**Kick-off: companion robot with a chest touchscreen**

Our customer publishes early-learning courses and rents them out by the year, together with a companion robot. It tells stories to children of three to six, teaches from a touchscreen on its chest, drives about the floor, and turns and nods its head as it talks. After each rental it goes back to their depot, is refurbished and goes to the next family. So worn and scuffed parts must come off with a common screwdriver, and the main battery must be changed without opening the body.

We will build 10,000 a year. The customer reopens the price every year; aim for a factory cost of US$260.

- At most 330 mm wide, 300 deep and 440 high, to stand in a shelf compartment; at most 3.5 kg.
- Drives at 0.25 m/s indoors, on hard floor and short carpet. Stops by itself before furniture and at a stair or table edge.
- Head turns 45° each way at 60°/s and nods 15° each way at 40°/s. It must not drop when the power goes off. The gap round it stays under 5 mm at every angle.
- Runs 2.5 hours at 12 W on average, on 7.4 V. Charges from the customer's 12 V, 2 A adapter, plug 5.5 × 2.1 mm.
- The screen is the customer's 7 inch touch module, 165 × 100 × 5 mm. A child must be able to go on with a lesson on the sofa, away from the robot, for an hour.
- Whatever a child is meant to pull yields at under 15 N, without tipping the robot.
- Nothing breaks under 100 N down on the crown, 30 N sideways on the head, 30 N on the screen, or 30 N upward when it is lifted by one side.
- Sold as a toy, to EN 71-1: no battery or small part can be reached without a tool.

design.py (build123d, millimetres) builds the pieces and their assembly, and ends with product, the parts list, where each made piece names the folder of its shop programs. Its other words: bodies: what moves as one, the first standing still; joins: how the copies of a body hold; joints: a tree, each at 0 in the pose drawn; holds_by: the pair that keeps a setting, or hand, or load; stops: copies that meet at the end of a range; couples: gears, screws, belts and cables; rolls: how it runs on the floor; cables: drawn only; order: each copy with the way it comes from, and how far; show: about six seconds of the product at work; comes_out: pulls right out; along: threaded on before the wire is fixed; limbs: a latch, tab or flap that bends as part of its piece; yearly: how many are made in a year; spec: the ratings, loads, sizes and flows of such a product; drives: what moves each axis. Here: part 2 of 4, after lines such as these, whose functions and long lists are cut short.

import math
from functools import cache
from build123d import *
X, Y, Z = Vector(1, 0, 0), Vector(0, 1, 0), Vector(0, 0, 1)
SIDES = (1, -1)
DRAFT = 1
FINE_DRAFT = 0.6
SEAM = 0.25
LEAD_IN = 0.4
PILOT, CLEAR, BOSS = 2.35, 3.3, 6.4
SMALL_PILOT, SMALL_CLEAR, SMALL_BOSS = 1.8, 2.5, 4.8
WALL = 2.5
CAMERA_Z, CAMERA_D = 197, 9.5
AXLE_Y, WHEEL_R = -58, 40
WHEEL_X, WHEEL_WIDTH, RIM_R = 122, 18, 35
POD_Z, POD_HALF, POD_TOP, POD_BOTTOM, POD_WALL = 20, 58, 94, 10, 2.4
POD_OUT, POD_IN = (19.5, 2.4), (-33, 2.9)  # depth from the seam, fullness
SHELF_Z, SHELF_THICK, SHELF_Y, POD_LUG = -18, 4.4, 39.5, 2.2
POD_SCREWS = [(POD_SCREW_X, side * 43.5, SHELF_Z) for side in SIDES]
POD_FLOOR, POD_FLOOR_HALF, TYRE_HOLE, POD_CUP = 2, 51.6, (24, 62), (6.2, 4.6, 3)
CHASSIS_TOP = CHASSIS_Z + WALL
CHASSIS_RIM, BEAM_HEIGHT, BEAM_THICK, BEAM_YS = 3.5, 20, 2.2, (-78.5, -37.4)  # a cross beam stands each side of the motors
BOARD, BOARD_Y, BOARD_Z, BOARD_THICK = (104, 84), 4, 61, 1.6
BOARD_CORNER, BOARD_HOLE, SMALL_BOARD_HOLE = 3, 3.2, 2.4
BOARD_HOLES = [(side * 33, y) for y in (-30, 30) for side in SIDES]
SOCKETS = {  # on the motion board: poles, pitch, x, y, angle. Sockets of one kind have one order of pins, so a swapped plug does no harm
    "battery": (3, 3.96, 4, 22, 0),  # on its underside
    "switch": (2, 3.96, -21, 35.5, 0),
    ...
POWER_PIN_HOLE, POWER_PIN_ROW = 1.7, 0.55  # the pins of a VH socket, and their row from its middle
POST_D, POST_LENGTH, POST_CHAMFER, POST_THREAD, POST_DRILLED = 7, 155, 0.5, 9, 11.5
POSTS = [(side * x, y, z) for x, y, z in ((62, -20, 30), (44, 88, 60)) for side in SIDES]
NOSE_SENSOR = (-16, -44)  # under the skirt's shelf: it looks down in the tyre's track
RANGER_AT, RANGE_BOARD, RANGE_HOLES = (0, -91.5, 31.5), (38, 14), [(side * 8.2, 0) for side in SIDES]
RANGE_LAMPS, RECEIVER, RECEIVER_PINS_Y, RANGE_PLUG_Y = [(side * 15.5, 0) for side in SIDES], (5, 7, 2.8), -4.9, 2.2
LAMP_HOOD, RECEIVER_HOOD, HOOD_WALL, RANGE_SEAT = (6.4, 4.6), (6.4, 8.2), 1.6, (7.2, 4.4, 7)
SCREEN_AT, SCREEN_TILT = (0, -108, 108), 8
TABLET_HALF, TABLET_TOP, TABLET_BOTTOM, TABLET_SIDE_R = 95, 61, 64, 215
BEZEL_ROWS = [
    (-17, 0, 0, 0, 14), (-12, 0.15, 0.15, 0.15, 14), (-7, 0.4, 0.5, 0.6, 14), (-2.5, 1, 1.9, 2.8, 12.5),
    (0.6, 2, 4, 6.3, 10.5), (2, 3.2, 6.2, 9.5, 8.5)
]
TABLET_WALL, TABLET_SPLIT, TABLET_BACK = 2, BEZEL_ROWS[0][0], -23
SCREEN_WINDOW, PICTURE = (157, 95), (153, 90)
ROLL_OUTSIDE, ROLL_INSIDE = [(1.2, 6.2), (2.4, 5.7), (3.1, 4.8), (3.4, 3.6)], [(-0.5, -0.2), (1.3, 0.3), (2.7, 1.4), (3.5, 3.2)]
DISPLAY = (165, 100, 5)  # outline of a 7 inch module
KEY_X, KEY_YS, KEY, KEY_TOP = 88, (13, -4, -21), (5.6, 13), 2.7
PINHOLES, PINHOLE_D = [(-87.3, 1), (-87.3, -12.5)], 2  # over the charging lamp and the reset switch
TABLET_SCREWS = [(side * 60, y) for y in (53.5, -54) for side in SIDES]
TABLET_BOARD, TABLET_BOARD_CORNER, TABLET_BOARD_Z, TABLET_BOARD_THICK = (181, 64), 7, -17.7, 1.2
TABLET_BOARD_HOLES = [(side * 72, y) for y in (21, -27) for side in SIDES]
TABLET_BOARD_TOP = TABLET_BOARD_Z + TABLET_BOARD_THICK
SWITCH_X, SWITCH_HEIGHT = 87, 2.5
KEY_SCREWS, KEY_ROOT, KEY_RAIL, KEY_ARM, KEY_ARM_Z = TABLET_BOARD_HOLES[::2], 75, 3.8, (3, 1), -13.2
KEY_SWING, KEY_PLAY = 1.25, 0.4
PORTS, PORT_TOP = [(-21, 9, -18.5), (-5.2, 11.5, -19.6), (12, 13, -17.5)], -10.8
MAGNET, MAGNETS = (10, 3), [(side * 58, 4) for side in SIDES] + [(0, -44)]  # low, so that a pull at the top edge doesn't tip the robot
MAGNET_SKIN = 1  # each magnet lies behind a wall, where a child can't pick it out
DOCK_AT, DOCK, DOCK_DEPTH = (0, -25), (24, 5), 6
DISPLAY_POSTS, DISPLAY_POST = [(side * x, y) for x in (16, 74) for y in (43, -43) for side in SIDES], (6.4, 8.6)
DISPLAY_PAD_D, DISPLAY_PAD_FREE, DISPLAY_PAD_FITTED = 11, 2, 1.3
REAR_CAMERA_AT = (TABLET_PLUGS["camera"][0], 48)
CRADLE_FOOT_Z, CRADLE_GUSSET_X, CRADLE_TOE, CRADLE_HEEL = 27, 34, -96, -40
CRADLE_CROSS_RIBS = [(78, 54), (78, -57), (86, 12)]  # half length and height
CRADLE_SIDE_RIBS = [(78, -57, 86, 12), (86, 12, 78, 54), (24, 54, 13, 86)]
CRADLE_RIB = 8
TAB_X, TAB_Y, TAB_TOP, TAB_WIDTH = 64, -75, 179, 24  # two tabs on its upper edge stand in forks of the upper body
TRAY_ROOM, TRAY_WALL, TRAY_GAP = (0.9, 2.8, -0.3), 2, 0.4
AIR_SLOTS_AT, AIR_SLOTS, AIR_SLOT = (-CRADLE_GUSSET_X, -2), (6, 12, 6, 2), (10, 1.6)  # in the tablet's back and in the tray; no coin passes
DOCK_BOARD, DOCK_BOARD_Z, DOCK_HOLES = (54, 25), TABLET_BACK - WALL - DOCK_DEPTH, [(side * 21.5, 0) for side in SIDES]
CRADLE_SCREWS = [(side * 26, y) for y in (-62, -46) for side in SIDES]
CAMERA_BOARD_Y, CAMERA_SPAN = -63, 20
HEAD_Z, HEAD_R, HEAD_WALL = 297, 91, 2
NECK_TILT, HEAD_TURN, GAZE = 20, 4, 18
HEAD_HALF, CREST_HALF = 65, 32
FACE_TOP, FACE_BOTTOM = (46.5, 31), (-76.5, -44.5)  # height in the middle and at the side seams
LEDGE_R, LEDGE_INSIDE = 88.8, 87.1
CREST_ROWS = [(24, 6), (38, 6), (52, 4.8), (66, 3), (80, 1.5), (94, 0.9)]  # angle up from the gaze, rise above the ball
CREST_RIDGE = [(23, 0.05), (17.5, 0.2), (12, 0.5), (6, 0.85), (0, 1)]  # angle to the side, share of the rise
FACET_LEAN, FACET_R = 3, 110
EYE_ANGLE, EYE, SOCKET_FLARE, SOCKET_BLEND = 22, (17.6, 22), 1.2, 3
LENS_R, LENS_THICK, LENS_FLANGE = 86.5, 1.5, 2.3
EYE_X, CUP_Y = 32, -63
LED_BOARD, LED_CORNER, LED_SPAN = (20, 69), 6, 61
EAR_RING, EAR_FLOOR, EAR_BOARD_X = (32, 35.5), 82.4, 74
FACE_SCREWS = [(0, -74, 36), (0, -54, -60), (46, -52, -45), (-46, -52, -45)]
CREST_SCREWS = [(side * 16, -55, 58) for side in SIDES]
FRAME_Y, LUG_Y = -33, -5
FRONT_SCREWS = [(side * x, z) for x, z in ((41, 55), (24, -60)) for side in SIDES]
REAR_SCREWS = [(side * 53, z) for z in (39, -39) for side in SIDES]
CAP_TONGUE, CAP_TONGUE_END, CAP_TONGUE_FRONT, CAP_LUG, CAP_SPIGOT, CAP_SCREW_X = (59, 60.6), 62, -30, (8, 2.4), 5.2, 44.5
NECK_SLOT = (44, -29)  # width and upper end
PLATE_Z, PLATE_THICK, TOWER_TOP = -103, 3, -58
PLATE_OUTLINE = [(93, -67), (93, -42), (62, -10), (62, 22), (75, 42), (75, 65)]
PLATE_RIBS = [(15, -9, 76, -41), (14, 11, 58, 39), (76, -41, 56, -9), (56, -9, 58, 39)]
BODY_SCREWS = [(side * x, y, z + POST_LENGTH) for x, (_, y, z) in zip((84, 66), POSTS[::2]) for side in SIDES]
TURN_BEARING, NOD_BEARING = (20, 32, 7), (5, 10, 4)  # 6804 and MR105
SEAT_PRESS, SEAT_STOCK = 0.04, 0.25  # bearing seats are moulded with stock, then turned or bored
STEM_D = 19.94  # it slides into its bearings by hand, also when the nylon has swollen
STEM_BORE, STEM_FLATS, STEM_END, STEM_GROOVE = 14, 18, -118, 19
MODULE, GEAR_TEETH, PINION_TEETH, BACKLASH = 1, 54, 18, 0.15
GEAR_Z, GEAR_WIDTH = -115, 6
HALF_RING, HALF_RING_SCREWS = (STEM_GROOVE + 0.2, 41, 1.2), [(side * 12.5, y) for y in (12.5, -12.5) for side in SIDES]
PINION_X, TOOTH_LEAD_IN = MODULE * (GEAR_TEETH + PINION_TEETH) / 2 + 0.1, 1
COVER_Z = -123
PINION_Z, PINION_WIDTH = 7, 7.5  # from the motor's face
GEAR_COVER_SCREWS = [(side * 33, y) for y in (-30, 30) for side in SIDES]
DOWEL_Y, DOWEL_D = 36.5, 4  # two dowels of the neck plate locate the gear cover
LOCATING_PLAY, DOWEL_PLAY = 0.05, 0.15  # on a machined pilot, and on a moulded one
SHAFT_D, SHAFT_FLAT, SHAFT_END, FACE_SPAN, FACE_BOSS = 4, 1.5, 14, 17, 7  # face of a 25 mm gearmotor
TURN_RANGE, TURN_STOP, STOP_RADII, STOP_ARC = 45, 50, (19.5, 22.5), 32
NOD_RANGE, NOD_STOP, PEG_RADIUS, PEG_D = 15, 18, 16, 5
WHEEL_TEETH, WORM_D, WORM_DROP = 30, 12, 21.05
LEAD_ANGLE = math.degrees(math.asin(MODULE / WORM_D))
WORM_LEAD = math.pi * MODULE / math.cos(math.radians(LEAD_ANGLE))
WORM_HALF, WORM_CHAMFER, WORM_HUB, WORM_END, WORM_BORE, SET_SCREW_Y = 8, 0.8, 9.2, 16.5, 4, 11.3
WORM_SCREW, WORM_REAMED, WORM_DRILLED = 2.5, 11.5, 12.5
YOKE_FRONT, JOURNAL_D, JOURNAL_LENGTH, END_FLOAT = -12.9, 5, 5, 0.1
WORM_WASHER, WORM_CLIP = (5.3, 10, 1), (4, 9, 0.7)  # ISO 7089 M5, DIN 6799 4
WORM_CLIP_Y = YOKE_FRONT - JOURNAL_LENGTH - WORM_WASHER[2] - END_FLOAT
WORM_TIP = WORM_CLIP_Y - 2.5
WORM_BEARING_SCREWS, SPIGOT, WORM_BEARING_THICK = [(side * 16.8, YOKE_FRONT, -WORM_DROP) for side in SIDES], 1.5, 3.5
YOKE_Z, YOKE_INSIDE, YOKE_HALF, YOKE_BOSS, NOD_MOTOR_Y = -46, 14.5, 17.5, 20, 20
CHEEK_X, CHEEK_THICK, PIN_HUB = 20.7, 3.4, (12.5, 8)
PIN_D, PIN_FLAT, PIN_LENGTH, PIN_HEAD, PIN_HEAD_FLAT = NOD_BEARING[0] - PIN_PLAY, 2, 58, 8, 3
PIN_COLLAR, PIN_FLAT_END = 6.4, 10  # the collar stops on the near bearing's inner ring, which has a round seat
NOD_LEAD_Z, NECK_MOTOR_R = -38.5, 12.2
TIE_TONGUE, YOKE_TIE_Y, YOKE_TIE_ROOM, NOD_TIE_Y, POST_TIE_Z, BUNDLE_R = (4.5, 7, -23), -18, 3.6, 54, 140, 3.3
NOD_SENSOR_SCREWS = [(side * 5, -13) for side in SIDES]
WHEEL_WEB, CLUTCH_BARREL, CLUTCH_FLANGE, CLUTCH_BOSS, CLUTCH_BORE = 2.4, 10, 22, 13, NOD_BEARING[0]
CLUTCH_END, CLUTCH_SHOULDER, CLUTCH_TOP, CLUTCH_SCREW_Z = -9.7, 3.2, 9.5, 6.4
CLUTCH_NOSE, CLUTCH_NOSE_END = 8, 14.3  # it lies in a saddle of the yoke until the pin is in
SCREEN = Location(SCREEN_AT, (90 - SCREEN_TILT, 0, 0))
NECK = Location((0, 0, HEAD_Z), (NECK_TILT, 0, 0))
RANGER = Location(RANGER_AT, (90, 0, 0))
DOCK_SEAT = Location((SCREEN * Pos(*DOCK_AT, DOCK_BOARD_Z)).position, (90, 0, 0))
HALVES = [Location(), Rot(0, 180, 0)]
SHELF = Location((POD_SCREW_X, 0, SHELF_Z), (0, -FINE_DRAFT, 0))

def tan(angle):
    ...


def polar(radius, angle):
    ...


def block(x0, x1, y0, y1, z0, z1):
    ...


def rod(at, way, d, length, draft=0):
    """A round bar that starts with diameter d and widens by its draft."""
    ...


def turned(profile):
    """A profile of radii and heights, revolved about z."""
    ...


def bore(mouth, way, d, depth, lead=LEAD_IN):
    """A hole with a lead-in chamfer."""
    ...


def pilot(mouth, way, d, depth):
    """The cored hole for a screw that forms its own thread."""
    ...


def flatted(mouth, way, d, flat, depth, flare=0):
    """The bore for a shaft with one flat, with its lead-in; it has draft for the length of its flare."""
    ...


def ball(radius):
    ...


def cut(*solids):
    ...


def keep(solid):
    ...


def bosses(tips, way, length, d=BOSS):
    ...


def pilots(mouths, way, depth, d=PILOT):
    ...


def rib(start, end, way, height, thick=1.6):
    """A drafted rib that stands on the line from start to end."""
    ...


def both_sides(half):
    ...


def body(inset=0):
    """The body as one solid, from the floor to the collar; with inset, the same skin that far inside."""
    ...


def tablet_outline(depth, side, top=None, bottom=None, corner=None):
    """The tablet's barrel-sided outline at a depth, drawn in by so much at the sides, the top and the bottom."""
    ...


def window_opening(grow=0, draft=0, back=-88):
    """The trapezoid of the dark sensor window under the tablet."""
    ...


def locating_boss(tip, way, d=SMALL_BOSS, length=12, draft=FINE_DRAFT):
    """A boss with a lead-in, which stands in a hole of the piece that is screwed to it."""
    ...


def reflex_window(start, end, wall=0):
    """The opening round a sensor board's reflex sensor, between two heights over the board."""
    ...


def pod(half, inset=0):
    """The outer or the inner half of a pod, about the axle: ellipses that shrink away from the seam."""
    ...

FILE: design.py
def make_left_floor():
    """The pod's underside, with a hole for the tyre and a window for the edge sensor."""
    base, (outside, inside, seat) = POD_BOTTOM - WHEEL_R, POD_CUP
    slab = block(90, 150, -POD_FLOOR_HALF, POD_FLOOR_HALF, base, base + POD_FLOOR)
    hole = Face.make_rect(*TYRE_HOLE, Plane((WHEEL_X, 0, base - 1)))
    tops = [Vector(at) - Z * (POD_LUG + 0.03) for at in POD_SCREWS]
    with BuildPart() as floor:
        add([pod(half, POD_WALL + 0.8) & slab for half in (POD_OUT, POD_IN)])
        bosses(tops, -Z, tops[0].Z - base, outside)
        add([rib((102, side * 36, base + 1), (132, side * 36, base + 1), Z, 6) for side in SIDES])
        cut(Solid.extrude(hole.fillet_2d(3, hole.vertices()), Z * (POD_FLOOR + 2)))
        cut(*[rod(top, -Z, SMALL_CLEAR, seat + 1) for top in tops])
        cut(*[rod(Vector(at) - Z * (POD_LUG + seat), -Z, inside, 8, FINE_DRAFT) for at in POD_SCREWS])
        cut(SHELF * Pos(*NOSE_SENSOR) * Rot(180, 0, 0) * reflex_window(9, 13))
    return floor.part


def make_right_floor():
    with BuildPart() as floor:
        add(make_left_floor())
        mirror(about=Plane.YZ, mode=Mode.REPLACE)
    return floor.part


def make_bezel():
    with BuildPart() as bezel:
        loft([tablet_outline(*row) for row in BEZEL_ROWS])
        add(window_roll(ROLL_OUTSIDE))
        cut(bezel_room(), window_roll(ROLL_INSIDE))
        with BuildSketch(Plane.XY.offset(-3)):
            with Locations(*[(KEY_X, y) for y in KEY_YS]):
                SlotOverall(KEY[1] + 2 * SEAM, KEY[0] + 2 * KEY_PLAY, rotation=90)
            with Locations(*PINHOLES):
                Circle(PINHOLE_D / 2)
        extrude(amount=6, mode=Mode.SUBTRACT)
        # Bosses, tubes under the pinholes, stops for the display and notches for the ports
        for x, y in PINHOLES:
            foot = (x, y, TABLET_BOARD_TOP + SWITCH_HEIGHT + 1)
            add(rod(foot, Z, PINHOLE_D + 2.2, 0.4 - foot[2], FINE_DRAFT))
            cut(rod((x, y, 0.5), -Z, PINHOLE_D, 0.5 - foot[2], FINE_DRAFT))
        tips = [(x, y, TABLET_SPLIT) for x, y in TABLET_SCREWS]
        bosses(tips, Z, 0.4 - TABLET_SPLIT, SMALL_BOSS)
        pilots(tips, Z, 16, SMALL_PILOT)
        for side in SIDES:
            add([rib((x - 5, side * (DISPLAY[1] / 2 + 0.9), 0.2), (x + 5, side * (DISPLAY[1] / 2 + 0.9), 0.2), -Z, 3, 1.3) for x in (-30, 30)])
            add([rib((side * (DISPLAY[0] / 2 + 0.9), y - 4, 0.2), (side * (DISPLAY[0] / 2 + 0.9), y + 4, 0.2), -Z, 3, 1.3) for y in (-34, 32)])
        cut(*port_notches())
    return bezel.part


def window_roll(rows):
    """One slope of the rolled rim round the screen."""
    faces = [(Pos(0, 0, height) * Face.make_rect(SCREEN_WINDOW[0] + 2 * out, SCREEN_WINDOW[1] + 2 * out), out) for height, out in rows]
    return Solid.make_loft([face.fillet_2d(0.8 + out, face.vertices()).outer_wire() for face, out in faces])


def port_notches(grow=0):
    """Each is widest where bezel and back meet."""
    notches = []
    for y, wide, floor in PORTS:
        rows = [(floor - grow, 0), (TABLET_SPLIT, 0.2), (PORT_TOP + grow, 0)]
        outlines = [Wire.make_rect(9, wide + 2 * (grow + more), Plane((1 - TABLET_HALF, y, z))) for z, more in rows]
        notches.append(Solid.make_loft(outlines, ruled=True))
    return notches


def bezel_room(less=0):
    rows = [(TABLET_SPLIT - 1, 2, 2, 2, 12), (-7, 2.3, 2.4, 2.5, 11.5), (-2.8, 2.7, 3.6, 4.6, 10), (0, 3.6, 5.2, 7.5, 7)]
    return Solid.make_loft(
        [tablet_outline(depth + less, *[inset - less for inset in insets], corner).outer_wire() for depth, *insets, corner in rows], ruled=True
    )


def make_key_strip():
    """Three keys, each on a springy arm; only the keys' faces show."""
    sole = KEY_ARM_Z - KEY_ARM[1] / 2
    with BuildPart() as keys:
        with BuildSketch(Plane.XY.offset(KEY_TOP)):
            with Locations(*[(KEY_X, y) for y in KEY_YS]):
                SlotOverall(KEY[1], KEY[0], rotation=90)
        extrude(amount=sole - KEY_TOP, taper=-FINE_DRAFT)
        fillet(keys.edges().group_by(Axis.Z)[-1], 0.9)
        # Coring, arms, and the rail under two of the board's screws
        with BuildSketch(Plane.XY.offset(KEY_TOP - 1.3)):
            with Locations(*[(KEY_X, y + side * 3.05) for y in KEY_YS for side in SIDES]):
                RectangleRounded(3.5, 4.7, 1.6)
        extrude(amount=sole - KEY_TOP + 1, taper=-FINE_DRAFT, mode=Mode.SUBTRACT)
        add([block(KEY_ROOT - 1, KEY_X - 2, y - KEY_ARM[0] / 2, y + KEY_ARM[0] / 2, sole, sole + KEY_ARM[1]) for y in KEY_YS])
        with BuildSketch(Plane.XY.offset(TABLET_BOARD_TOP)):
            SlotCenterPoint(sum(map(Vector, KEY_SCREWS), Vector()) / 2, KEY_SCREWS[0], 2 * (KEY_ROOT - KEY_SCREWS[0][0]))
            with Locations(*KEY_SCREWS):
                Circle(SMALL_CLEAR / 2, mode=Mode.SUBTRACT)
        extrude(amount=KEY_RAIL)
    return keys.part


def tablet_back_room(less=0):
    rows = [(TABLET_BACK + TABLET_WALL - less, 3.4, 4.5, 9.5), (TABLET_SPLIT + 3, 0.95, 3.2, 10.8)]
    return Solid.make_loft([tablet_outline(depth, side - less, end - less, end - less, corner).outer_wire() for depth, side, end, corner in rows])


def make_tablet_back():
    floor = TABLET_BACK + TABLET_WALL
    with BuildPart() as back:
        loft([tablet_outline(TABLET_BACK, 2.5), tablet_outline(TABLET_SPLIT, 0)])
        cut(tablet_back_room())
        for side in SIDES:  # tongues that centre it in the bezel
            edge = TABLET_TOP - 2.85 if side > 0 else 2.85 - TABLET_BOTTOM
            add([rib((x - 8, edge, TABLET_SPLIT - 0.5), (x + 8, edge, TABLET_SPLIT - 0.5), Z, 2.5, 1.1) for x in (-35, 35)])
        add([rod((x, y, TABLET_SPLIT), -Z, 7.6, 5, 3) for x, y in TABLET_SCREWS])
        add([rod((x, y, TABLET_BACK + MAGNET_SKIN + MAGNET[1]), -Z, MAGNET[0] + 3.2, MAGNET[1], 3) for x, y in MAGNETS])
        tops, tall = [(x, y, -DISPLAY[2] - DISPLAY_PAD_FITTED) for x, y in DISPLAY_POSTS], -DISPLAY[2] - DISPLAY_PAD_FITTED - floor
        bosses(tops, -Z, tall + 0.5, DISPLAY_POST[1])
        cut(*[rod(top, -Z, DISPLAY_POST[0], tall, -FINE_DRAFT) for top in tops])
        tips = [(x, y, TABLET_BOARD_Z) for x, y in TABLET_BOARD_HOLES]
        bosses(tips, -Z, 4, SMALL_BOSS)
        pilots(tips, -Z, TABLET_BOARD_Z - TABLET_BACK + 1, SMALL_PILOT)
        cut(*port_notches(), *tablet_back_pockets(), *[rod((x, y, TABLET_BACK), Z, SMALL_CLEAR, 8) for x, y in TABLET_SCREWS])
        with BuildSketch(Plane.XY.offset(TABLET_BACK)):
            with Locations(DOCK_AT):
                RectangleRounded(DOCK[0] + 1, DOCK[1] + 1, 1)
            with Locations(REAR_CAMERA_AT):
                Circle(3.1)
            with Locations(AIR_SLOTS_AT), GridLocations(*AIR_SLOTS):
                SlotOverall(*AIR_SLOT, rotation=90)
        extrude(amount=floor - TABLET_BACK, mode=Mode.SUBTRACT)
    return back.part


def tablet_back_pockets():
    return [
        *[rod((x, y, TABLET_SPLIT - 2), -Z, 4.8, 5, 3) for x, y in TABLET_SCREWS],
        *[bore((x, y, TABLET_BACK + MAGNET_SKIN + MAGNET[1]), -Z, MAGNET[0] + 0.3, MAGNET[1]) for x, y in MAGNETS]
    ]


def make_display_pad():
    with BuildPart() as pad:
        with BuildSketch():
            Circle(DISPLAY_PAD_D / 2)
        extrude(amount=DISPLAY_PAD_FREE)
    return pad.part


def cradle_pockets():
    """Seats for the magnets: they lean with the tablet, and open to the rear."""
    return [Solid.extrude(SCREEN * Pos(x, y, TABLET_BACK - MAGNET_SKIN) * Face(Wire.make_circle(MAGNET[0] / 2 + 0.5)), Y * 4) for x, y in MAGNETS]


def camera_screws():
    return [Vector(side * CAMERA_SPAN / 2, CAMERA_BOARD_Y, CAMERA_Z) for side in SIDES]


def ranger_screws():
    return [(RANGER * Pos(*at)).position for at in RANGE_HOLES]


def dock_screws():
    return [(DOCK_SEAT * Pos(*at)).position for at in DOCK_HOLES]


def tray_outline(grow, ahead=0):
    """The tablet's pocket, grown all round, so far straight ahead of the tray's floor."""
    return Pos(0, -ahead, 0) * SCREEN * tablet_outline(TABLET_BACK, *[-room - grow for room in TRAY_ROOM], BEZEL_ROWS[0][4] + grow)


def tray(grow, lean, start=0, end=24):
    return Solid.make_loft([tray_outline(grow + ahead * tan(lean), ahead).outer_wire() for ahead in (start, end)], ruled=True)


def make_cradle():
    rear, foot_top, thick = TABLET_BACK - WALL, CRADLE_FOOT_Z + WALL, WALL / math.cos(math.radians(SCREEN_TILT))
    behind = SCREEN * block(-150, 150, -150, 150, rear + 1, -150)
    with BuildPart() as cradle:
        add(tray(TRAY_WALL, -DRAFT, -thick) & body(WALL + TRAY_GAP))
        cut(tray(0, DRAFT), window_opening(4.5) - body(WALL + 1.4 + TRAY_GAP))
        with BuildSketch(Plane(SCREEN).offset(rear)):
            Polygon(*both_sides([(CRADLE_GUSSET_X + 3, -83), (CRADLE_GUSSET_X + 3, 0), (30, 55), (15, 101)]), align=None)
        extrude(amount=thick, dir=-Y)
        # Ribs, gussets and feet
        ribs = [((-x, y), (x, y)) for x, y in CRADLE_CROSS_RIBS]
        ribs += [((side * x0, y0), (side * x1, y1)) for side in SIDES for x0, y0, x1, y1 in CRADLE_SIDE_RIBS]
        for a, b in ribs:
            a, b = [(SCREEN * Pos(*at, rear + 0.5)).position for at in (a, b)]
            square = (b - a).cross(Y).normalized()
            add(Solid.make_loft(
                [
                    Wire.make_polygon([p + Y * back + square * wide * side for p, side in ((a, 1), (b, 1), (b, -1), (a, -1))])
                    for back, wide in ((0, 0.85), (CRADLE_RIB, 0.7))
                ],
                ruled=True
            ))
        for side in SIDES:
            x, inner = side * CRADLE_GUSSET_X, side * (CRADLE_GUSSET_X - 14)
            gusset = [
                Wire.make_polygon([(x - half, y, CRADLE_FOOT_Z), (x + half, y, CRADLE_FOOT_Z), (x + half, y, top), (x - half, y, top)])
                for y, half, top in ((CRADLE_TOE, 1.5, 165), (CRADLE_HEEL, 0.9, foot_top + 3))
            ]
            foot = [
                Wire.make_polygon([
                    (inner + side * less, y, CRADLE_FOOT_Z), (x, y, CRADLE_FOOT_Z), (x, y, foot_top + more), (inner + side * less, y, foot_top + more)
                ])
                for y, less, more in ((CRADLE_TOE, 0, 0.5), (CRADLE_HEEL, 0.6, 0))
            ]
            add([Solid.make_loft(rows) & behind for rows in (gusset, foot)])
            add(block(side * (TAB_X - TAB_WIDTH / 2), side * (TAB_X + TAB_WIDTH / 2), TAB_Y - WALL / 2, TAB_Y + WALL / 2, TAB_TOP - 17, TAB_TOP))
        cut(*cradle_foot_holes(), *beam_notches())
        add([SCREEN * rod((x, y, TABLET_BACK - MAGNET_SKIN - MAGNET[1]), Z, MAGNET[0] + 4, 2, 12) for x, y in MAGNETS])
        cut(*cradle_pockets())
        with BuildSketch(Plane(SCREEN).offset(rear - 0.1)):
            with Locations(AIR_SLOTS_AT), GridLocations(*AIR_SLOTS):
                SlotOverall(*AIR_SLOT, rotation=90)
        extrude(amount=WALL + 1, dir=-Y, mode=Mode.SUBTRACT)
        # Camera, ranger and dock
        add([rod(tip, -Y, SMALL_BOSS, 12, FINE_DRAFT) & behind for tip in camera_screws()])
        pilots(camera_screws(), -Y, 12, SMALL_PILOT)
        cut(rod((0, CAMERA_BOARD_Y, CAMERA_Z), -Y, 10, 15))
        add([RANGER * Pos(*at) * brick(*RANGE_SEAT) for at in RANGE_HOLES])
        add([hood & body(WALL + 1.4 + TRAY_GAP) & SCREEN * block(-50, 50, -90, 0, rear + 1, 0) for hood in ranger_hoods(HOOD_WALL, -DRAFT)])
        cut(*ranger_hoods(0, DRAFT))
        pilots(ranger_screws(), -Y, 6, SMALL_PILOT)
        bosses(dock_screws(), -Y, DOCK_DEPTH + 1)
        pilots(dock_screws(), -Y, DOCK_DEPTH + 1)
        cut(Solid.extrude(SCREEN * Pos(*DOCK_AT, rear - 1) * Face.make_rect(DOCK[0] + 0.4, DOCK[1] + 1.2), Y * -5))
    return cradle.part


def ranger_hoods(wall, lean):
    """Their rooms, or with wall their outsides. They reach almost to the window, and keep its glare from the receiver."""
    hoods = []
    for at, (wide, high) in [((0, 0), RECEIVER_HOOD), *[(at, LAMP_HOOD) for at in RANGE_LAMPS]]:
        ends = [(z, wall + z * tan(lean)) for z in (0, 14)]
        faces = [(Pos(*at, z) * Face.make_rect(wide + 2 * more, high + 2 * more), more) for z, more in ends]
        hoods.append(RANGER * Solid.make_loft([face.fillet_2d(0.8 + more, face.vertices()).outer_wire() for face, more in faces]))
    return hoods


def beam_notches():
    """The gussets straddle the chassis's front beam."""
    top, front, rear = CHASSIS_TOP + BEAM_HEIGHT + 0.5, BEAM_YS[0] - 3, BEAM_YS[0] + 3
    section = [(front - 0.5, CRADLE_FOOT_Z - 1), (rear + 0.5, CRADLE_FOOT_Z - 1), (rear, top), (front, top)]
    return [Solid.extrude(Face(Wire.make_polygon([(side * (CRADLE_GUSSET_X + 2), y, z) for y, z in section])), X * -side * 17) for side in SIDES]


def cradle_screws():
    """The heads lie on the feet, which thicken toward the toe by their draft."""
    return [(x, y, CRADLE_FOOT_Z + WALL + 0.5 * (y - CRADLE_HEEL) / (CRADLE_TOE - CRADLE_HEEL)) for x, y in CRADLE_SCREWS]

def cradle_foot_holes():
    return [rod((x, y, CRADLE_FOOT_Z - 1), Z, CLEAR, WALL + 2) for x, y in CRADLE_SCREWS]


def face_zone(grow=0):
    """The face's outline, drawn back along the gaze with draft."""
    wires = []
    for y, more in ((-100, grow + 0.6), (-20, grow - 0.6)):
        edges = []
        for (middle, side), way in ((FACE_TOP, 1), (FACE_BOTTOM, -1)):
            radius = (HEAD_HALF**2 + (middle - side) ** 2) / (2 * abs(middle - side))
            centre, radius = middle - way * radius, radius + more
            end = centre + way * math.sqrt(radius**2 - 70**2)
            edges.append(Edge.make_three_point_arc((-70 * way, y, end), (0, y, centre + way * radius), (70 * way, y, end)))
        wires.append(Wire([edges[0], Edge.make_line(edges[0] @ 1, edges[1] @ 0), edges[1], Edge.make_line(edges[1] @ 1, edges[0] @ 0)]))
    return Solid.make_loft(wires, ruled=True)


def along_gaze(section):
    """A section in x and y, drawn from the chin to the crown."""
    return Solid.extrude(Face(Wire.make_polygon([(x, y, -100) for x, y in both_sides(section)])), Z * 200)


def crest_zone(grow=0):
    half = CREST_HALF + grow
    return along_gaze([(half - 0.6, 10), (half + 0.6, -100)]) & block(-50, 50, -110, 20, 20, 100)


def head_slice(way):
    """The front or the rear half of the head, between the side caps."""
    return along_gaze([(HEAD_HALF, 0), (HEAD_HALF - 100 * tan(FINE_DRAFT), 100 * way)])


def between_caps(gap):
    """Both halves, with a gap to each side: the caps' rims follow the shells' draft, so the seam is even."""
    return along_gaze([(HEAD_HALF + gap - abs(y) * tan(FINE_DRAFT), y) for y in (-100, 0, 100)])


def eye_places():
    return [half * Rot(0, 0, EYE_ANGLE) * Rot(90, 0, 0) for half in HALVES]


def eye_oval(grow, start, end, flare=0):
    """An oval prism or cone along the axis of an eye; it has the lens's size at the depth of the lens's rim."""
    rim = math.sqrt(LENS_R**2 - EYE[0] * EYE[1])
    return Solid.make_loft([Pos(0, 0, z) * Wire(Edge.make_ellipse(*[half + grow + flare * (z - rim) for half in EYE])) for z in (start, end)])


def led_screws(y):
    return [(half * Pos(EYE_X, y, side * LED_SPAN / 2)).position for half in HALVES for side in SIDES]


def make_face_panel():
    with BuildPart() as face:
        add(ball(HEAD_R) & face_zone() & head_slice(-1))
        cut(ball(HEAD_R - HEAD_WALL))
        for eye in eye_places():
            add((eye * eye_oval(3.2, 82, 90, SOCKET_FLARE) & ball(HEAD_R - 1)) - ball(LENS_R))
            cut(eye * eye_oval(-1, 82, 92, SOCKET_FLARE), eye * eye_oval(0, 80, 92))
        skin = face.faces().filter_by(GeomType.SPHERE).sort_by(SortBy.AREA)[-1]
        fillet([edge for rim in skin.inner_wires() for edge in rim.edges()], SOCKET_BLEND)
        tips = led_screws(CUP_Y) + FACE_SCREWS
        add([rod(tip, -Y, SMALL_BOSS, 25, FINE_DRAFT) & ball(HEAD_R - 1) for tip in tips])
        cut(*[pilot(tip, -Y, SMALL_PILOT, to_skin(tip, HEAD_R - 2.4)) for tip in tips])
    return face.part


def to_skin(at, radius):
    """How far a ball of that radius lies ahead of a point."""
    x, y, z = Vector(at)
    return math.sqrt(radius**2 - x * x - z * z) + y


def make_eye_lens():
    with BuildPart() as lens:
        add(ball(LENS_R) & eye_oval(LENS_FLANGE, 75, 92))  # flange behind the face
        add(ball(LENS_R + 1) & eye_oval(-0.2, 75, 92))
        cut(ball(LENS_R - LENS_THICK))
    return lens.part


def cup_oval(grow, back, front, lean):
    wide = (EYE[0] + 1) * math.cos(math.radians(EYE_ANGLE))
    return Solid.make_loft([
        Wire(Edge.make_ellipse(EYE[1] + 1 + more, wide + more, Plane((EYE_X, y, 0), x_dir=Z, z_dir=Y)))
        for y, more in ((back, grow), (front, grow + lean))
    ])


def make_eye_cup():
    with BuildPart() as cup:
        with BuildSketch(Plane.XZ.offset(-CUP_Y - 2)):
            with Locations((EYE_X, 0)):
                SlotCenterToCenter(LED_SPAN, 7, rotation=90)
        extrude(amount=2)
        add(cup_oval(1, CUP_Y + 2, CUP_Y - 24, -0.35) & ball(LENS_R - LENS_THICK))
        cut(cup_oval(-1, CUP_Y, CUP_Y - 25, 0.35))
        with BuildSketch(Plane.XZ.offset(-CUP_Y - 2)):
            with Locations((EYE_X, 0)):
                RectangleRounded(17, 33, 5)
                with GridLocations(0, LED_SPAN, 1, 2):
                    Circle(SMALL_CLEAR / 2)
        extrude(amount=2, mode=Mode.SUBTRACT)
    return cup.part


@cache
def crest_body(inset=0):
    """The crest's bulge, which starts at a facet over the face."""
    ridge, sections = both_sides(CREST_RIDGE[:-1]), []
    ridge.insert(len(ridge) // 2, CREST_RIDGE[-1])
    for angle, rise in CREST_ROWS:
        points = [Vector(polar(HEAD_R - inset + share * rise, aside - 90)) for aside, share in ridge]
        back = Wire.make_polygon([points[-1], (points[-1].X, -60), (points[0].X, -60), points[0]], close=False)
        sections.append(Rot(-angle, 0, 0) * Wire([Edge.make_spline(points), *back.edges()]))
    brow = math.degrees(math.asin(FACE_TOP[0] / HEAD_R))
    facet = Pos(0, *polar(-HEAD_R, -brow)) * Rot(-FACET_LEAN, 0, 0) * rod((0, FACET_R, -40), Z, 2 * (FACET_R - inset), 150)
    return Solid.make_loft(sections) & facet


def make_crest():
    with BuildPart() as crest:
        add(crest_body() & crest_zone(-SEAM))
        cut(crest_body(HEAD_WALL))
        cut(face_zone(SEAM), block(-50, 50, -SEAM, 30, 0, 100))
        add([rod(tip, -Y, SMALL_BOSS, 22, FINE_DRAFT) & (ball(HEAD_R) + crest_body(HEAD_WALL / 2)) for tip in CREST_SCREWS])
        cut(*[pilot(tip, -Y, SMALL_PILOT, to_skin(tip, HEAD_R - 0.5)) for tip in CREST_SCREWS])
    return crest.part


def screw_cups(grow=0):
    """Sunk seats in the front shell for the bosses of face and crest."""
    return [rod(Vector(tip) + Y * grow, -Y, SMALL_BOSS + 0.6 + 2 * grow, 25, DRAFT) for tip in FACE_SCREWS + CREST_SCREWS]


def make_front_shell():
    with BuildPart() as shell:
        add(ball(HEAD_R) & head_slice(-1))
        cut(ball(HEAD_R - HEAD_WALL))
        # A ledge behind face and crest, and a tongue into the rear shell
        add(((ball(HEAD_R - 1) - ball(LEDGE_INSIDE)) & head_slice(-1)) & (face_zone(2) + crest_zone(2)))
        add(Rot(-90, 0, 0) * turned([(87.2, 3), (88.6, 3), (88.7, 0), (90, 0), (88, -19), (87, -19)]) & block(-58, 58, -30, 5, 0, 100))
        cut(face_zone(SEAM) - ball(LEDGE_R), (crest_zone() & head_slice(-1)) - ball(LEDGE_R))
        add([cup & ball(LEDGE_R - 0.8) for cup in screw_cups(1.8)])
        cut(*screw_cups(), *[rod(tip, Y, SMALL_CLEAR, 2) for tip in FACE_SCREWS + CREST_SCREWS])
        with BuildSketch(Plane.XZ.offset(50)):
            with GridLocations(2 * EYE_X + 1, 0, 2, 1):
                Ellipse(25.5, 30)
                SlotCenterToCenter(LED_SPAN, 11, rotation=90)
        extrude(amount=45, mode=Mode.SUBTRACT)
        tips = [(x, FRAME_Y, z) for x, z in FRONT_SCREWS]
        add([rod(tip, -Y, BOSS, 35, FINE_DRAFT) & ball(skin - 0.8) for tip, skin in zip(tips, (HEAD_R, HEAD_R, LEDGE_R, LEDGE_R))])
        cut(*[pilot(tip, -Y, PILOT, to_skin(tip, LEDGE_INSIDE - 0.5)) for tip in tips])
    return shell.part


def neck_slot(grow=0):
    wide, top = NECK_SLOT
    with BuildPart() as slot:
        with BuildSketch(Plane.XZ.offset(1)):
            with Locations((0, top - 50)):
                SlotOverall(100 + 2 * grow, wide + 2 * grow, rotation=90)
        extrude(amount=-95, taper=-DRAFT)
    return slot.part


def rear_wells(grow=0):
    return [rod((x, LUG_Y + 2 * WALL - 1.25 * grow, z), Y, 6.2 + 2 * grow, 75, FINE_DRAFT) for x, z in REAR_SCREWS]


def make_rear_shell():
    with BuildPart() as shell:
        add(ball(HEAD_R) & head_slice(1))
        cut(ball(HEAD_R - HEAD_WALL), neck_slot())
        add([well & ball(HEAD_R - 1) for well in rear_wells(2)])
        cut(*rear_wells(), *[rod((x, LUG_Y, z), Y, CLEAR, 6) for x, z in REAR_SCREWS])
    return shell.part


def lug_face(x, side):
    """The front or rear face of a side cap's lug, which thickens toward the cap by its draft."""
    return LUG_Y + WALL / 2 + side * (CAP_LUG[1] / 2 + (abs(x) - REAR_SCREWS[0][0]) * tan(FINE_DRAFT))


def cap_screws(side):
    return [(math.copysign(CAP_SCREW_X, x), lug_face(CAP_SCREW_X, side), z) for x, z in REAR_SCREWS]


def lug_holes(length=WALL + 2):
    holes = [(x, z, d) for boss, z in REAR_SCREWS[::2] for x, d in ((boss, CAP_SPIGOT + DOWEL_PLAY), (CAP_SCREW_X, SMALL_CLEAR))]
    return [rod((x, LUG_Y - 1, z), Y, d, length) for x, z, d in holes]


def ear_groove(play=0):
    inner, outer = EAR_RING[0] + play, EAR_RING[1] - play
    return Rot(0, 90, 0) * turned([(inner, EAR_FLOOR), (outer, EAR_FLOOR), (outer + 0.15, HEAD_R), (inner - 0.15, HEAD_R)])


def make_side_cap():
    (inside, outside), end = CAP_TONGUE, CAP_TONGUE_END
    tongue = turned([(0, end - 1), (outside - 1.5, end - 1), (outside, end + 0.8), (outside + 0.05, HEAD_HALF + 1), (0, HEAD_HALF + 1)])
    with BuildPart() as cap:
        add(Rot(0, 0, 90) * ball(HEAD_R) & block(end, 100, -70, 70, -70, 70))
        cut(Rot(0, 0, 90) * ball(HEAD_R - HEAD_WALL) & rod((end - 1, 0, 0), X, 2 * inside, 30, -DRAFT))
        cut(between_caps(SEAM) - (Rot(0, 90, 0) * tongue & block(0, 100, CAP_TONGUE_FRONT, 70, -70, 70)))
        # Floor of the ear's groove with slots for its light, bosses for the LED board, and the lugs
        inner, outer = EAR_RING
        add(Rot(0, 90, 0) * turned([
            (inner - 1.5, EAR_FLOOR - 1.6), (outer + 2, EAR_FLOOR - 1.6), (outer + 2, EAR_FLOOR - 0.3), (inner - 1.7, EAR_FLOOR + 2.4)
        ]))
        tips = [(EAR_BOARD_X, 0, side * LED_SPAN / 2) for side in SIDES]
        add([rod(tip, X, SMALL_BOSS, 14, FINE_DRAFT) & ball(HEAD_R - 1) for tip in tips])
        pilots(tips, X, 6.5, SMALL_PILOT)
        cut(ear_groove())
        for angle in (0, 45, 135, 180, 225, 315):
            cut(Rot(angle, 0, 0) * Solid.revolve(
                block(EAR_FLOOR - 3, EAR_FLOOR + 0.5, inner + 0.9, outer - 0.9, 0, 1).faces().sort_by(Axis.Z)[0].rotate(Axis.X, -16), 32, Axis.X
            ))
        for _, z in REAR_SCREWS[::2]:
            tip = CAP_SCREW_X - 3.5
            section = Face.make_rect(CAP_LUG[0], lug_face(tip, 1) - lug_face(tip, -1), Plane((tip, LUG_Y + WALL / 2, z), x_dir=Z, z_dir=X))
            lug = Solid.extrude_taper(section, X * 45, -FINE_DRAFT)
            add((lug & ball(HEAD_R - 1)) - ear_groove(-0.6))
        cut(*lug_holes())
    return cap.part


def make_ear_ring():
    with BuildPart() as ring:
        add(ear_groove(0.2) & Rot(0, 0, 90) * ball(HEAD_R))
    return ring.part


def make_head_frame():
    back = FRAME_Y + WALL
    with BuildPart() as frame:
        with BuildSketch(Plane.XZ.offset(-back)) as plate:
            Polygon(*both_sides([(29, -66), (59, -44), (59, 44), (44, 62)]), align=None)
            fillet(plate.vertices(), 5)
            RectangleRounded(28, 60, 8, mode=Mode.SUBTRACT)
            with GridLocations(80, 0, 2, 1):
                RectangleRounded(25, 44, 6, mode=Mode.SUBTRACT)
            with Locations(*FRONT_SCREWS):
                Circle(CLEAR / 2, mode=Mode.SUBTRACT)
        extrude(amount=WALL)
        for side in SIDES:
            middle = side * (CHEEK_X + CHEEK_THICK / 2)
            rows = ((back - 1, 0.5, 32), (-8, 0.27, 16), (19, 0, 14.5))
            add(Solid.make_loft(
                [Pos(middle, y, 0) * Wire.make_rect(CHEEK_THICK + 2 * more, 2 * high, Plane.XZ) for y, more, high in rows], ruled=True
            ))
            add([rib((middle, back, way * 29), (middle, back, way * 38), Y, 4) for way in SIDES])
            add(rib((-51, back, side * 38), (51, back, side * 38), Y, 5))
            add(rod((side * (CHEEK_X + PIN_HUB[1]), 0, 0), X * -side, PIN_HUB[0], PIN_HUB[1] - 1, DRAFT))
        cut(pad_slot())
        add(rod((-YOKE_BOSS - 0.05, 0, 0), -X, PIN_COLLAR + 0.4, 1.5))  # a pad at the far bearing's inner ring
        cut(stop_notch(), *pin_holes())
        # Bosses for the rear shell's screws, with spigots for the side caps; a web ties each to the boss of a cap's own screw
        tips = [(x, LUG_Y + WALL, z) for x, z in REAR_SCREWS]
        bosses([Vector(tip) - Y * WALL for tip in tips], -Y, LUG_Y - back + 1)
        bosses(cap_screws(-1), -Y, LUG_Y - back + 1, SMALL_BOSS)
        add([locating_boss(tip, -Y, CAP_SPIGOT, WALL + 1, 0) for tip in tips])
        add([rib((start, back, z), (x, back, z), Y, LUG_Y - back - 1, 1.8) for (start, _, z), (x, _) in zip(cap_screws(-1), REAR_SCREWS)])
        pilots(tips, -Y, 13)
        pilots(cap_screws(-1), -Y, 10, SMALL_PILOT)
        for places, d in ((tips, BOSS), (cap_screws(-1), SMALL_BOSS)):  # they are cored out from the front
            cut(*[rod((x, FRAME_Y, z), Y, d - 2.2, 16, -FINE_DRAFT) for x, _, z in places])
    return frame.part


def pad_slot():
    """The mould reaches the pad's front through the plate."""
    return Solid.extrude_taper(Face.make_rect(8, PIN_COLLAR + 0.6, Plane((4.1 - CHEEK_X, 0, 0), x_dir=X, z_dir=-Y)), Y * (FRAME_Y - 1), -FINE_DRAFT)


def stop_notch():
    """The fork in which the yoke's pegs end the nod."""
    apex, half = -PEG_D / 2 / math.sin(math.radians(NOD_STOP)), tan(NOD_STOP)
    root, mouth = PEG_RADIUS - PEG_D + 1, PEG_RADIUS + PEG_D
    return Solid.extrude(
        Face(Wire.make_polygon([(-40, y, side * (y - apex) * half) for y, side in ((root, 1), (mouth, 1), (mouth, -1), (root, -1))])), X * 80
    )


def pin_holes():
    """The near hub grips the pin's head and the far one its tip, so the shank scrapes neither on its way."""
    near, far = [Plane((side * (CHEEK_X + PIN_HUB[1]), 0, 0), x_dir=Z, z_dir=X * -side).location for side in SIDES]
    grips = ((near, PIN_HEAD, PIN_HEAD_FLAT), (far, PIN_D, PIN_FLAT))
    return [place * flatted((0, 0, 0), Z, d - 0.04, flat - 0.02, PIN_HUB[1] + 0.7) for place, d, flat in grips]


def make_nod_pin():
    end, shank, collar, head = PIN_LENGTH / 2, PIN_D / 2, PIN_COLLAR / 2, PIN_HEAD / 2
    with BuildPart() as pin:
        with BuildSketch():
            tip = [(-end, 0), (-end, shank - 2 * LEAD_IN), (2 * LEAD_IN - end, shank), (YOKE_BOSS, shank), (YOKE_BOSS, collar), (CHEEK_X, collar)]
            Polygon(*tip, (CHEEK_X + head - collar, head), (end - LEAD_IN, head), (end, head - LEAD_IN), (end, 0), align=None)
        revolve(axis=Axis.X)
        cut(block(-end, PIN_FLAT_END, -head, head, PIN_FLAT, head), block(YOKE_BOSS, end, -head, head, PIN_HEAD_FLAT, head))
    return pin.part


def gear_outline(teeth, module=MODULE, pressure=20):
    """Involute teeth, with one of them on the x axis."""
    pitch = module * teeth / 2
    base, root, tip = pitch * math.cos(math.radians(pressure)), pitch - 1.25 * MODULE, pitch + MODULE

    def half_angle(radius):
        roll = math.acos(min(base / radius, 1))
        return math.degrees((math.pi * module - BACKLASH) / (4 * pitch) + tan(pressure) - math.radians(pressure) - math.tan(roll) + roll)

    start, edges = max(base, root), []
    radii = (start, (start + tip) / 2, tip)
    for middle in (360 * k / teeth for k in range(teeth)):
        up, down = [[polar(r, middle + side * half_angle(r)) for r in radii] for side in (-1, 1)]
        feet = [polar(root, middle + angle) for angle in (-half_angle(start), half_angle(start), 360 / teeth - half_angle(start))]
        edges += [Edge.make_three_point_arc(*up), Edge.make_line(up[2], down[2]), Edge.make_three_point_arc(*down), Edge.make_line(feet[1], feet[2])]
        if base > root:
            edges += [Edge.make_line(feet[0], up[0]), Edge.make_line(down[0], feet[1])]
    return Face(Wire(edges))


def groove(inner, outer, floor, way):
    """A ring-shaped pocket that cores out a wheel."""
    return turned([(inner, floor), (outer, floor), (outer + 0.3, floor + 10 * way), (inner - 0.3, floor + 10 * way)])


def tooth_lead_in(teeth, end, way):
    """What is taken off the ends of the teeth, so that a pinion finds the gear's gaps when the cover is closed."""
    tip = MODULE * (teeth / 2 + 1)
    return turned([(tip - 2 * MODULE, end), (tip + 2 * MODULE, end), (tip + 2 * MODULE, end + 2 * way * TOOTH_LEAD_IN)])


def stop_lug(middle, root, height):
    """A lug round the turn axis, with square ends."""
    (inner, outer), lean = STOP_RADII, abs(height) * tan(DRAFT)
    section = Wire.make_polygon([(inner, 0, root), (outer, 0, root), (outer - lean, 0, root + height), (inner + lean, 0, root + height)])
    return Rot(0, 0, middle - STOP_ARC / 2) * Solid.revolve(Face(section), STOP_ARC, Axis.Z)


def make_turn_gear():
    stem, top = TURN_BEARING[0] / 2, GEAR_Z + GEAR_WIDTH
    with BuildPart() as gear:
        extrude(Pos(0, 0, GEAR_Z) * gear_outline(GEAR_TEETH), GEAR_WIDTH, dir=Z)
        add(rod((0, 0, PLATE_Z), -Z, 2 * stem + 3.6, PLATE_Z - top + 1, DRAFT))
        cut(groove(stem + 2.6, MODULE * GEAR_TEETH / 2 - 3.5, top - 2.5, -1), tooth_lead_in(GEAR_TEETH, GEAR_Z, 1))
        add(stop_lug(90, top, PLATE_Z - top - 1))
        mouths = [(*at, GEAR_Z) for at in HALF_RING_SCREWS]
        bosses(mouths, Z, GEAR_WIDTH - 1, SMALL_BOSS)
        pilots(mouths, Z, GEAR_WIDTH + 0.5, SMALL_PILOT)
        with BuildSketch(Plane.XY.offset(GEAR_Z)):
            Circle((STEM_D + LOCATING_PLAY) / 2)
            Rectangle(STEM_FLATS + 0.06, 2 * stem + 2, mode=Mode.INTERSECT)
        extrude(amount=PLATE_Z - GEAR_Z, taper=-FINE_DRAFT, mode=Mode.SUBTRACT)
        cut(rod((0, 0, PLATE_Z), -Z, 2 * stem + 1, 1.6, -45))
    return gear.part


def make_half_ring():
    inner, outer, thick = HALF_RING
    with BuildPart() as ring:
        add(tube(inner, outer, thick))
        cut(block(-outer, outer, -outer, 0.3, -1, thick + 1))
        cut(*[rod((*at, 0), Z, SMALL_CLEAR, thick) for at in HALF_RING_SCREWS[:2]])
    return ring.part


def make_pinion():
    with BuildPart() as pinion:
        extrude(gear_outline(PINION_TEETH), PINION_WIDTH, dir=Z)
        cut(groove(4.2, 5.8, GEAR_WIDTH - 1, -1), flatted((0, 0, 0), Z, SHAFT_D - 0.11, SHAFT_FLAT - 0.04, 10))
        cut(tooth_lead_in(PINION_TEETH, PINION_WIDTH, -1))
    return pinion.part


def worm_wheel_blank(teeth=None):
    with BuildPart() as blank:
        add(teeth or rod((0, 0, -GEAR_WIDTH / 2), Z, MODULE * WHEEL_TEETH / math.cos(math.radians(LEAD_ANGLE)) + 2 * MODULE, GEAR_WIDTH))
        cut(*[rod((0, 0, side * WHEEL_WEB / 2), Z * side, CLUTCH_FLANGE + 1, GEAR_WIDTH, 2) for side in SIDES])
        cut(bore((0, 0, WHEEL_WEB / 2), -Z, CLUTCH_BARREL + 0.15, WHEEL_WEB))
    return blank.part


def make_worm_wheel():
    module = MODULE / math.cos(math.radians(LEAD_ANGLE))
    twist = math.degrees(GEAR_WIDTH * tan(LEAD_ANGLE) / (module * WHEEL_TEETH / 2))
    first = Pos(0, 0, -GEAR_WIDTH / 2) * Rot(0, 0, -twist / 2) * gear_outline(WHEEL_TEETH, module)
    with BuildPart() as wheel:
        add(worm_wheel_blank(Solid.extrude_linear_with_rotation(first, (0, 0, -GEAR_WIDTH / 2), Z * GEAR_WIDTH, twist)))
    return wheel.part


def make_clutch_hub():
    barrel, flange, boss = CLUTCH_BARREL / 2, CLUTCH_FLANGE / 2, CLUTCH_BOSS / 2
    with BuildPart() as hub:
        with BuildSketch(Plane.XZ):
            threaded = [(0, CLUTCH_END), (barrel - LEAD_IN, CLUTCH_END), (barrel, CLUTCH_END + LEAD_IN), (barrel, WHEEL_WEB / 2)]
            nose = [(boss, CLUTCH_TOP), (CLUTCH_NOSE / 2, CLUTCH_TOP), (CLUTCH_NOSE / 2, CLUTCH_NOSE_END), (0, CLUTCH_NOSE_END)]
            Polygon(*threaded, (flange, WHEEL_WEB / 2), (flange, CLUTCH_SHOULDER), (boss, CLUTCH_SHOULDER), *nose, align=None)
        revolve(axis=Axis.Z)
        cut(bore((0, 0, CLUTCH_END), Z, CLUTCH_BORE, CLUTCH_NOSE_END - CLUTCH_END), rod((0, 0, CLUTCH_SCREW_Z), X, 3, flange))
    return hub.part


def make_worm():  # single start, right hand
    pitch, root, tip = WORM_D / 2, WORM_D / 2 - 1.25 * MODULE, WORM_D / 2 + MODULE
    with BuildPart() as worm:
        add(rod((0, 0, -WORM_HALF), Z, 2 * tip, 2 * WORM_HALF))
        chamfer(worm.edges().filter_by(GeomType.CIRCLE), WORM_CHAMFER)
        section = [(r, 0, side * worm_gap(r) / 2) for r, side in ((root, -1), (tip + 0.5, -1), (tip + 0.5, 1), (root, 1))]
        turn = Solid.sweep(Face(Wire.make_polygon(section)), Wire(Edge.make_helix(WORM_LEAD, WORM_LEAD, pitch)), is_frenet=True)
        for k in range(-4, 4):
            cut(Pos(0, 0, k * WORM_LEAD) * turn)
        add(rod((0, 0, WORM_HALF), Z, WORM_HUB, WORM_END - WORM_HALF))
        add(turned([(0, -WORM_HALF), (WORM_HUB / 2, -WORM_HALF), (WORM_HUB / 2, YOKE_FRONT), *worm_journal(), (0, WORM_TIP)]))
        drill, bottom = WORM_BORE / 2 - 0.1, WORM_END - WORM_DRILLED
        cut(turned([(0, WORM_END), (drill, WORM_END), (drill, bottom), (0, bottom - drill * tan(31))]))
        cut(bore((0, 0, WORM_END), -Z, WORM_BORE, WORM_REAMED))
        cut(rod((0, 0, SET_SCREW_Y), X, WORM_SCREW, tip))
    return worm.part


def worm_journal():
    journal, groove_r, groove_end = JOURNAL_D / 2 - 0.02, WORM_CLIP[0] / 2, WORM_CLIP_Y - WORM_CLIP[2] - 0.05
    clip = [(journal, WORM_CLIP_Y), (groove_r, WORM_CLIP_Y), (groove_r, groove_end), (journal, groove_end)]
    return [(journal, YOKE_FRONT), *clip, (journal, WORM_TIP + LEAD_IN), (journal - LEAD_IN, WORM_TIP)]


def make_worm_bearing():  # about the worm's axis, from the yoke outward
    screws = [(x, 0) for x, _, _ in WORM_BEARING_SCREWS]
    with BuildPart() as bearing:
        with BuildSketch():
            SlotCenterPoint((0, 0), screws[0], 9)
            Circle(WORM_WASHER[1] / 2 + 1)
        extrude(amount=WORM_BEARING_THICK, taper=DRAFT)
        add(rod((0, 0, JOURNAL_LENGTH), -Z, WORM_WASHER[1], JOURNAL_LENGTH - 1, DRAFT))
        cut(bore((0, 0, 0), Z, JOURNAL_D + 0.12, JOURNAL_LENGTH))
        cut(*[bore((*at, 0), Z, SMALL_BOSS + DOWEL_PLAY, SPIGOT, 0.3) for at in screws], *[rod((*at, 0), Z, SMALL_CLEAR, 5) for at in screws])
    return bearing.part


def worm_gap(radius):
    return WORM_LEAD / 2 + BACKLASH / 2 + 2 * (radius - WORM_D / 2) * tan(20)


def yoke_side_holes(side, stock=0):
    mouth, (_, outside, wide) = Vector(side * YOKE_BOSS, 0, 0), NOD_BEARING
    holes = [
        bore(mouth, X * -side, outside - SEAT_PRESS - 2 * stock, wide, LEAD_IN + stock),
        rod(mouth, X * -side, outside - 1.6, YOKE_BOSS - YOKE_INSIDE + 0.5)
    ]
    return holes + [rod((side * (YOKE_INSIDE - 0.5), y, z), X * side, SMALL_CLEAR - 0.2, 5) for y, z in NOD_SENSOR_SCREWS if side < 0]


def yoke_motor_holes():
    holes = [(0, -WORM_DROP, FACE_BOSS + 0.1), (0, NOD_LEAD_Z, 5), *[(side * FACE_SPAN / 2, -WORM_DROP, CLEAR) for side in SIDES]]
    return [rod((x, NOD_MOTOR_Y + 1, z), -Y, d, 4.8) for x, z, d in holes]


def make_yoke(stock=0):
    stem, floor, lean = STEM_D / 2 + stock, YOKE_Z + 3, tan(FINE_DRAFT)
    with BuildPart() as yoke:
        notch = [(stem, GEAR_Z - 1.3), (STEM_GROOVE / 2, GEAR_Z - 1.3), (STEM_GROOVE / 2, GEAR_Z), (stem, GEAR_Z)]
        shoulder = [(STEM_D / 2 + 1.5, TOWER_TOP), (STEM_D / 2 + 1.7, YOKE_Z), (0, YOKE_Z)]
        add(turned([(0, STEM_END), (STEM_D / 2 - 0.6, STEM_END), (stem, STEM_END + 0.6 + stock), *notch, (stem, TOWER_TOP), *shoulder]))
        cut(*[block(side * STEM_FLATS / 2, side * 20, -20, 20, STEM_END, PLATE_Z + 0.5) for side in SIDES])
        add(Solid.make_loft([
            Wire.make_polygon([(x, y, z) for x, y in both_sides([(YOKE_HALF, YOKE_FRONT - SPIGOT + less), (YOKE_HALF, NOD_MOTOR_Y)])])
            for z, less in ((YOKE_Z, 0), (floor, 3 * lean))
        ]))
        for side in SIDES:
            with BuildSketch(Plane.YZ.offset(side * YOKE_HALF)) as cheek:
                Polygon((YOKE_FRONT, floor), (YOKE_FRONT, 4 - WORM_DROP), (-9, 9), (7, 9), (NOD_MOTOR_Y, -7), (NOD_MOTOR_Y, floor), align=None)
                fillet(cheek.vertices().group_by(Axis.Y)[-1], 6)
            extrude(amount=-side * 4)
        add(block(-YOKE_HALF, YOKE_HALF, NOD_MOTOR_Y - 3.4, NOD_MOTOR_Y, floor, -7))
        inside = [(z, (z - NOD_SENSOR_SCREWS[0][1]) * lean) for z in (floor, 12)]
        cut(Solid.make_loft([
            Wire.make_polygon([
                (x, y, z) for x, y in both_sides([(YOKE_INSIDE + more, -20), (YOKE_INSIDE + more, NOD_MOTOR_Y - 3 + more + 8 * lean)])
            ])
            for z, more in inside
        ]))
        cut(rod((0, 0, STEM_END - 0.01), Z, STEM_BORE, floor - STEM_END + 1, 0.5))
        for side in SIDES:
            add(rod((side * YOKE_BOSS, 0, 0), X * -side, NOD_BEARING[1] + 4.4, 3, 2))
            add(rod((side * (CHEEK_X + CHEEK_THICK), *polar(PEG_RADIUS, -NECK_TILT - GAZE)), X * -side, PEG_D - 0.1, 7, FINE_DRAFT))
            cut(*yoke_side_holes(side, stock))
        # The saddle for the clutch's nose, and the bosses of the worm's bearing, which stand out as its spigots
        saddle = [rib((YOKE_INSIDE - 3, y, floor), (YOKE_INSIDE + 0.5, y, floor), Z, -floor - 1.5, 2.2) for y in (-2.8, 2.8)]
        add([post - rod((0, 0, 0), X, CLUTCH_NOSE + 0.4, YOKE_BOSS) for post in saddle])
        add([rod(Vector(at) - Y * SPIGOT, Y, SMALL_BOSS, 10) for at in WORM_BEARING_SCREWS])
        neck, head, end = TIE_TONGUE  # the tongue's head keeps the cable tie on it
        with BuildSketch(Plane.XY.offset(YOKE_Z)):
            Polygon(*both_sides([(head, end), (head, end + 2.5), (neck, end + 2.5), (neck, YOKE_FRONT)]), align=None)
        extrude(amount=floor - YOKE_Z)
        cut(*yoke_motor_holes(), *worm_bearing_pilots())
    return yoke.part


def worm_bearing_pilots():
    return [pilot(Vector(at) - Y * SPIGOT, Y, SMALL_PILOT, 8.5) for at in WORM_BEARING_SCREWS]


def deck(rise):
    """All under the neck plate's lower face, lifted by rise: two level flanges, and a slope square to the turn axis between them."""
    rim = []
    for (_, _, z), way in zip(BODY_SCREWS[::2], (-1, 1)):
        level = Vector(0, *polar(1, -NECK_TILT))
        bend = Vector(
            0, ((z + rise - HEAD_Z) - (PLATE_Z + rise) * math.cos(math.radians(NECK_TILT))) / math.sin(math.radians(NECK_TILT)), PLATE_Z + rise
        )
        rim += [bend + level * way * 70, bend][::-way]
    corners = [*rim, rim[-1] - Z * 60, rim[0] - Z * 100]
    return Solid.extrude(Face(Wire.make_polygon([corner - X * 160 for corner in corners])), X * 320)


def in_neck(point):
    return (NECK.inverse() * Pos(point)).position


def make_neck_plate(stock=0):
    top, (_, outside, wide) = PLATE_Z + PLATE_THICK, TURN_BEARING
    with BuildPart() as plate:
        with BuildSketch(Plane.XY.offset(PLATE_Z - 12)) as plan:
            Polygon(*both_sides(PLATE_OUTLINE), align=None)
            fillet(plan.vertices(), 6)
        extrude(amount=30, taper=DRAFT)
        keep(deck(PLATE_THICK))
        cut(deck(0))
        add(rod((0, 0, TOWER_TOP), -Z, outside + 4.4, TOWER_TOP - top + 1, FINE_DRAFT))
        for side in SIDES:
            add([rib((side * x0, y0, top - 0.5), (side * x1, y1, top - 0.5), Z, 6.5, 2) for x0, y0, x1, y1 in PLATE_RIBS])
        add([rib((-x, y, top - 0.5), (x, y, top - 0.5), Z, 6.5, 2) for x, y in ((76, -41), (58, 39))])
        cut(*[bore((0, 0, z), way, outside - SEAT_PRESS - 2 * stock, wide, LEAD_IN + stock) for z, way in ((TOWER_TOP, -Z), (PLATE_Z, Z))])
        cut(rod((0, 0, PLATE_Z), Z, outside - 3.4, 44, 0.5))
        mouths = [(x, y, PLATE_Z) for x, y in GEAR_COVER_SCREWS]
        bosses([Vector(at) + Z * 10 for at in mouths], -Z, 8)
        pilots(mouths, Z, 8.5)
        add([stop_lug(90 + side * (TURN_STOP + STOP_ARC), PLATE_Z, -5) for side in SIDES])
        dowel = turned([(0, 0), (DOWEL_D / 2, 0), (DOWEL_D / 2, -WALL), (DOWEL_D / 2 - 1, -WALL - 4), (0, -WALL - 4)])
        add([Pos(0, side * DOWEL_Y, PLATE_Z) * dowel for side in SIDES])
        over = COVER_Z + PINION_Z + PINION_WIDTH + 0.4  # posts that keep the pinions on their shafts
        bosses([(side * (PINION_X + 3.5), 0, over) for side in SIDES], Z, PLATE_Z - over + 0.5, 3)
        # The upright screws pass through oval holes, which the mould forms along the turn axis
        for at, d in [((x, y, z + POST_LENGTH), CLEAR) for x, y, z in POSTS] + [(at, 4.3) for at in BODY_SCREWS]:
            x, y, z = in_neck(Vector(at) + Z * PLATE_THICK / 2)
            with BuildSketch(Plane.XY.offset(z)):
                with Locations((x, y)):
                    SlotOverall(d + 1.1, d, rotation=90)
            extrude(amount=4, both=True, mode=Mode.SUBTRACT)
    return plate.part


def gear_cover_body(inset, top):
    with BuildPart() as tray:
        with BuildSketch(Plane.XY.offset(COVER_Z + inset * 1.25)) as plan:
            Circle(MODULE * GEAR_TEETH / 2 + 5 - inset)
            SlotCenterToCenter(2 * PINION_X, 31 - 2 * inset)
            fillet(plan.vertices().filter_by(lambda v: 20 < abs(v.X) < PINION_X - 2), 4 + inset)
        extrude(amount=top - COVER_Z - inset * 1.25, taper=-DRAFT)
    return tray.part


def make_gear_cover():
    with BuildPart() as cover:
        add(gear_cover_body(0, PLATE_Z))
        with BuildSketch(Plane.XY.offset(PLATE_Z - WALL)):
            RectangleRounded(2 * GEAR_COVER_SCREWS[0][0] + 10, 2 * DOWEL_Y + 10, 5)
            with Locations(*GEAR_COVER_SCREWS):
                Circle(CLEAR / 2, mode=Mode.SUBTRACT)
            with Locations((0, DOWEL_Y)):
                Circle((DOWEL_D + DOWEL_PLAY) / 2, mode=Mode.SUBTRACT)
            with Locations((0, -DOWEL_Y)):
                SlotCenterToCenter(0.6, DOWEL_D + DOWEL_PLAY, rotation=90, mode=Mode.SUBTRACT)
        extrude(amount=WALL)
        cut(gear_cover_body(2, PLATE_Z + 1))
        with BuildSketch(Plane.XY.offset(COVER_Z)):
            Circle(STEM_BORE / 2 + 1)
            with GridLocations(2 * PINION_X, 0, 2, 1):
                Circle((FACE_BOSS + LOCATING_PLAY) / 2)
                with GridLocations(0, FACE_SPAN, 1, 2):
                    Circle(CLEAR / 2)
        extrude(amount=WALL, mode=Mode.SUBTRACT)
    return cover.part

def circuit_board(size, thick, holes, d, corner):
    with BuildPart() as board:
        with BuildSketch():
            RectangleRounded(*size, corner)
            with Locations(*holes):
                Circle(d / 2, mode=Mode.SUBTRACT)
        extrude(amount=thick)
    return board.part


def make_motion_board():
    with BuildPart() as board:
        add(circuit_board(BOARD, BOARD_THICK, BOARD_HOLES, BOARD_HOLE, BOARD_CORNER))
        with BuildSketch():
            for name, side in (("battery", -1), ("switch", 1)):
                poles, pitch, x, y, _ = SOCKETS[name]
                with Locations((x, y + side * POWER_PIN_ROW)), GridLocations(pitch, 0, poles, 1):
                    Circle(POWER_PIN_HOLE / 2)
        extrude(amount=BOARD_THICK, mode=Mode.SUBTRACT)
    return board.part


def make_tablet_board():
    return circuit_board(TABLET_BOARD, TABLET_BOARD_THICK, TABLET_BOARD_HOLES, SMALL_BOARD_HOLE, TABLET_BOARD_CORNER)
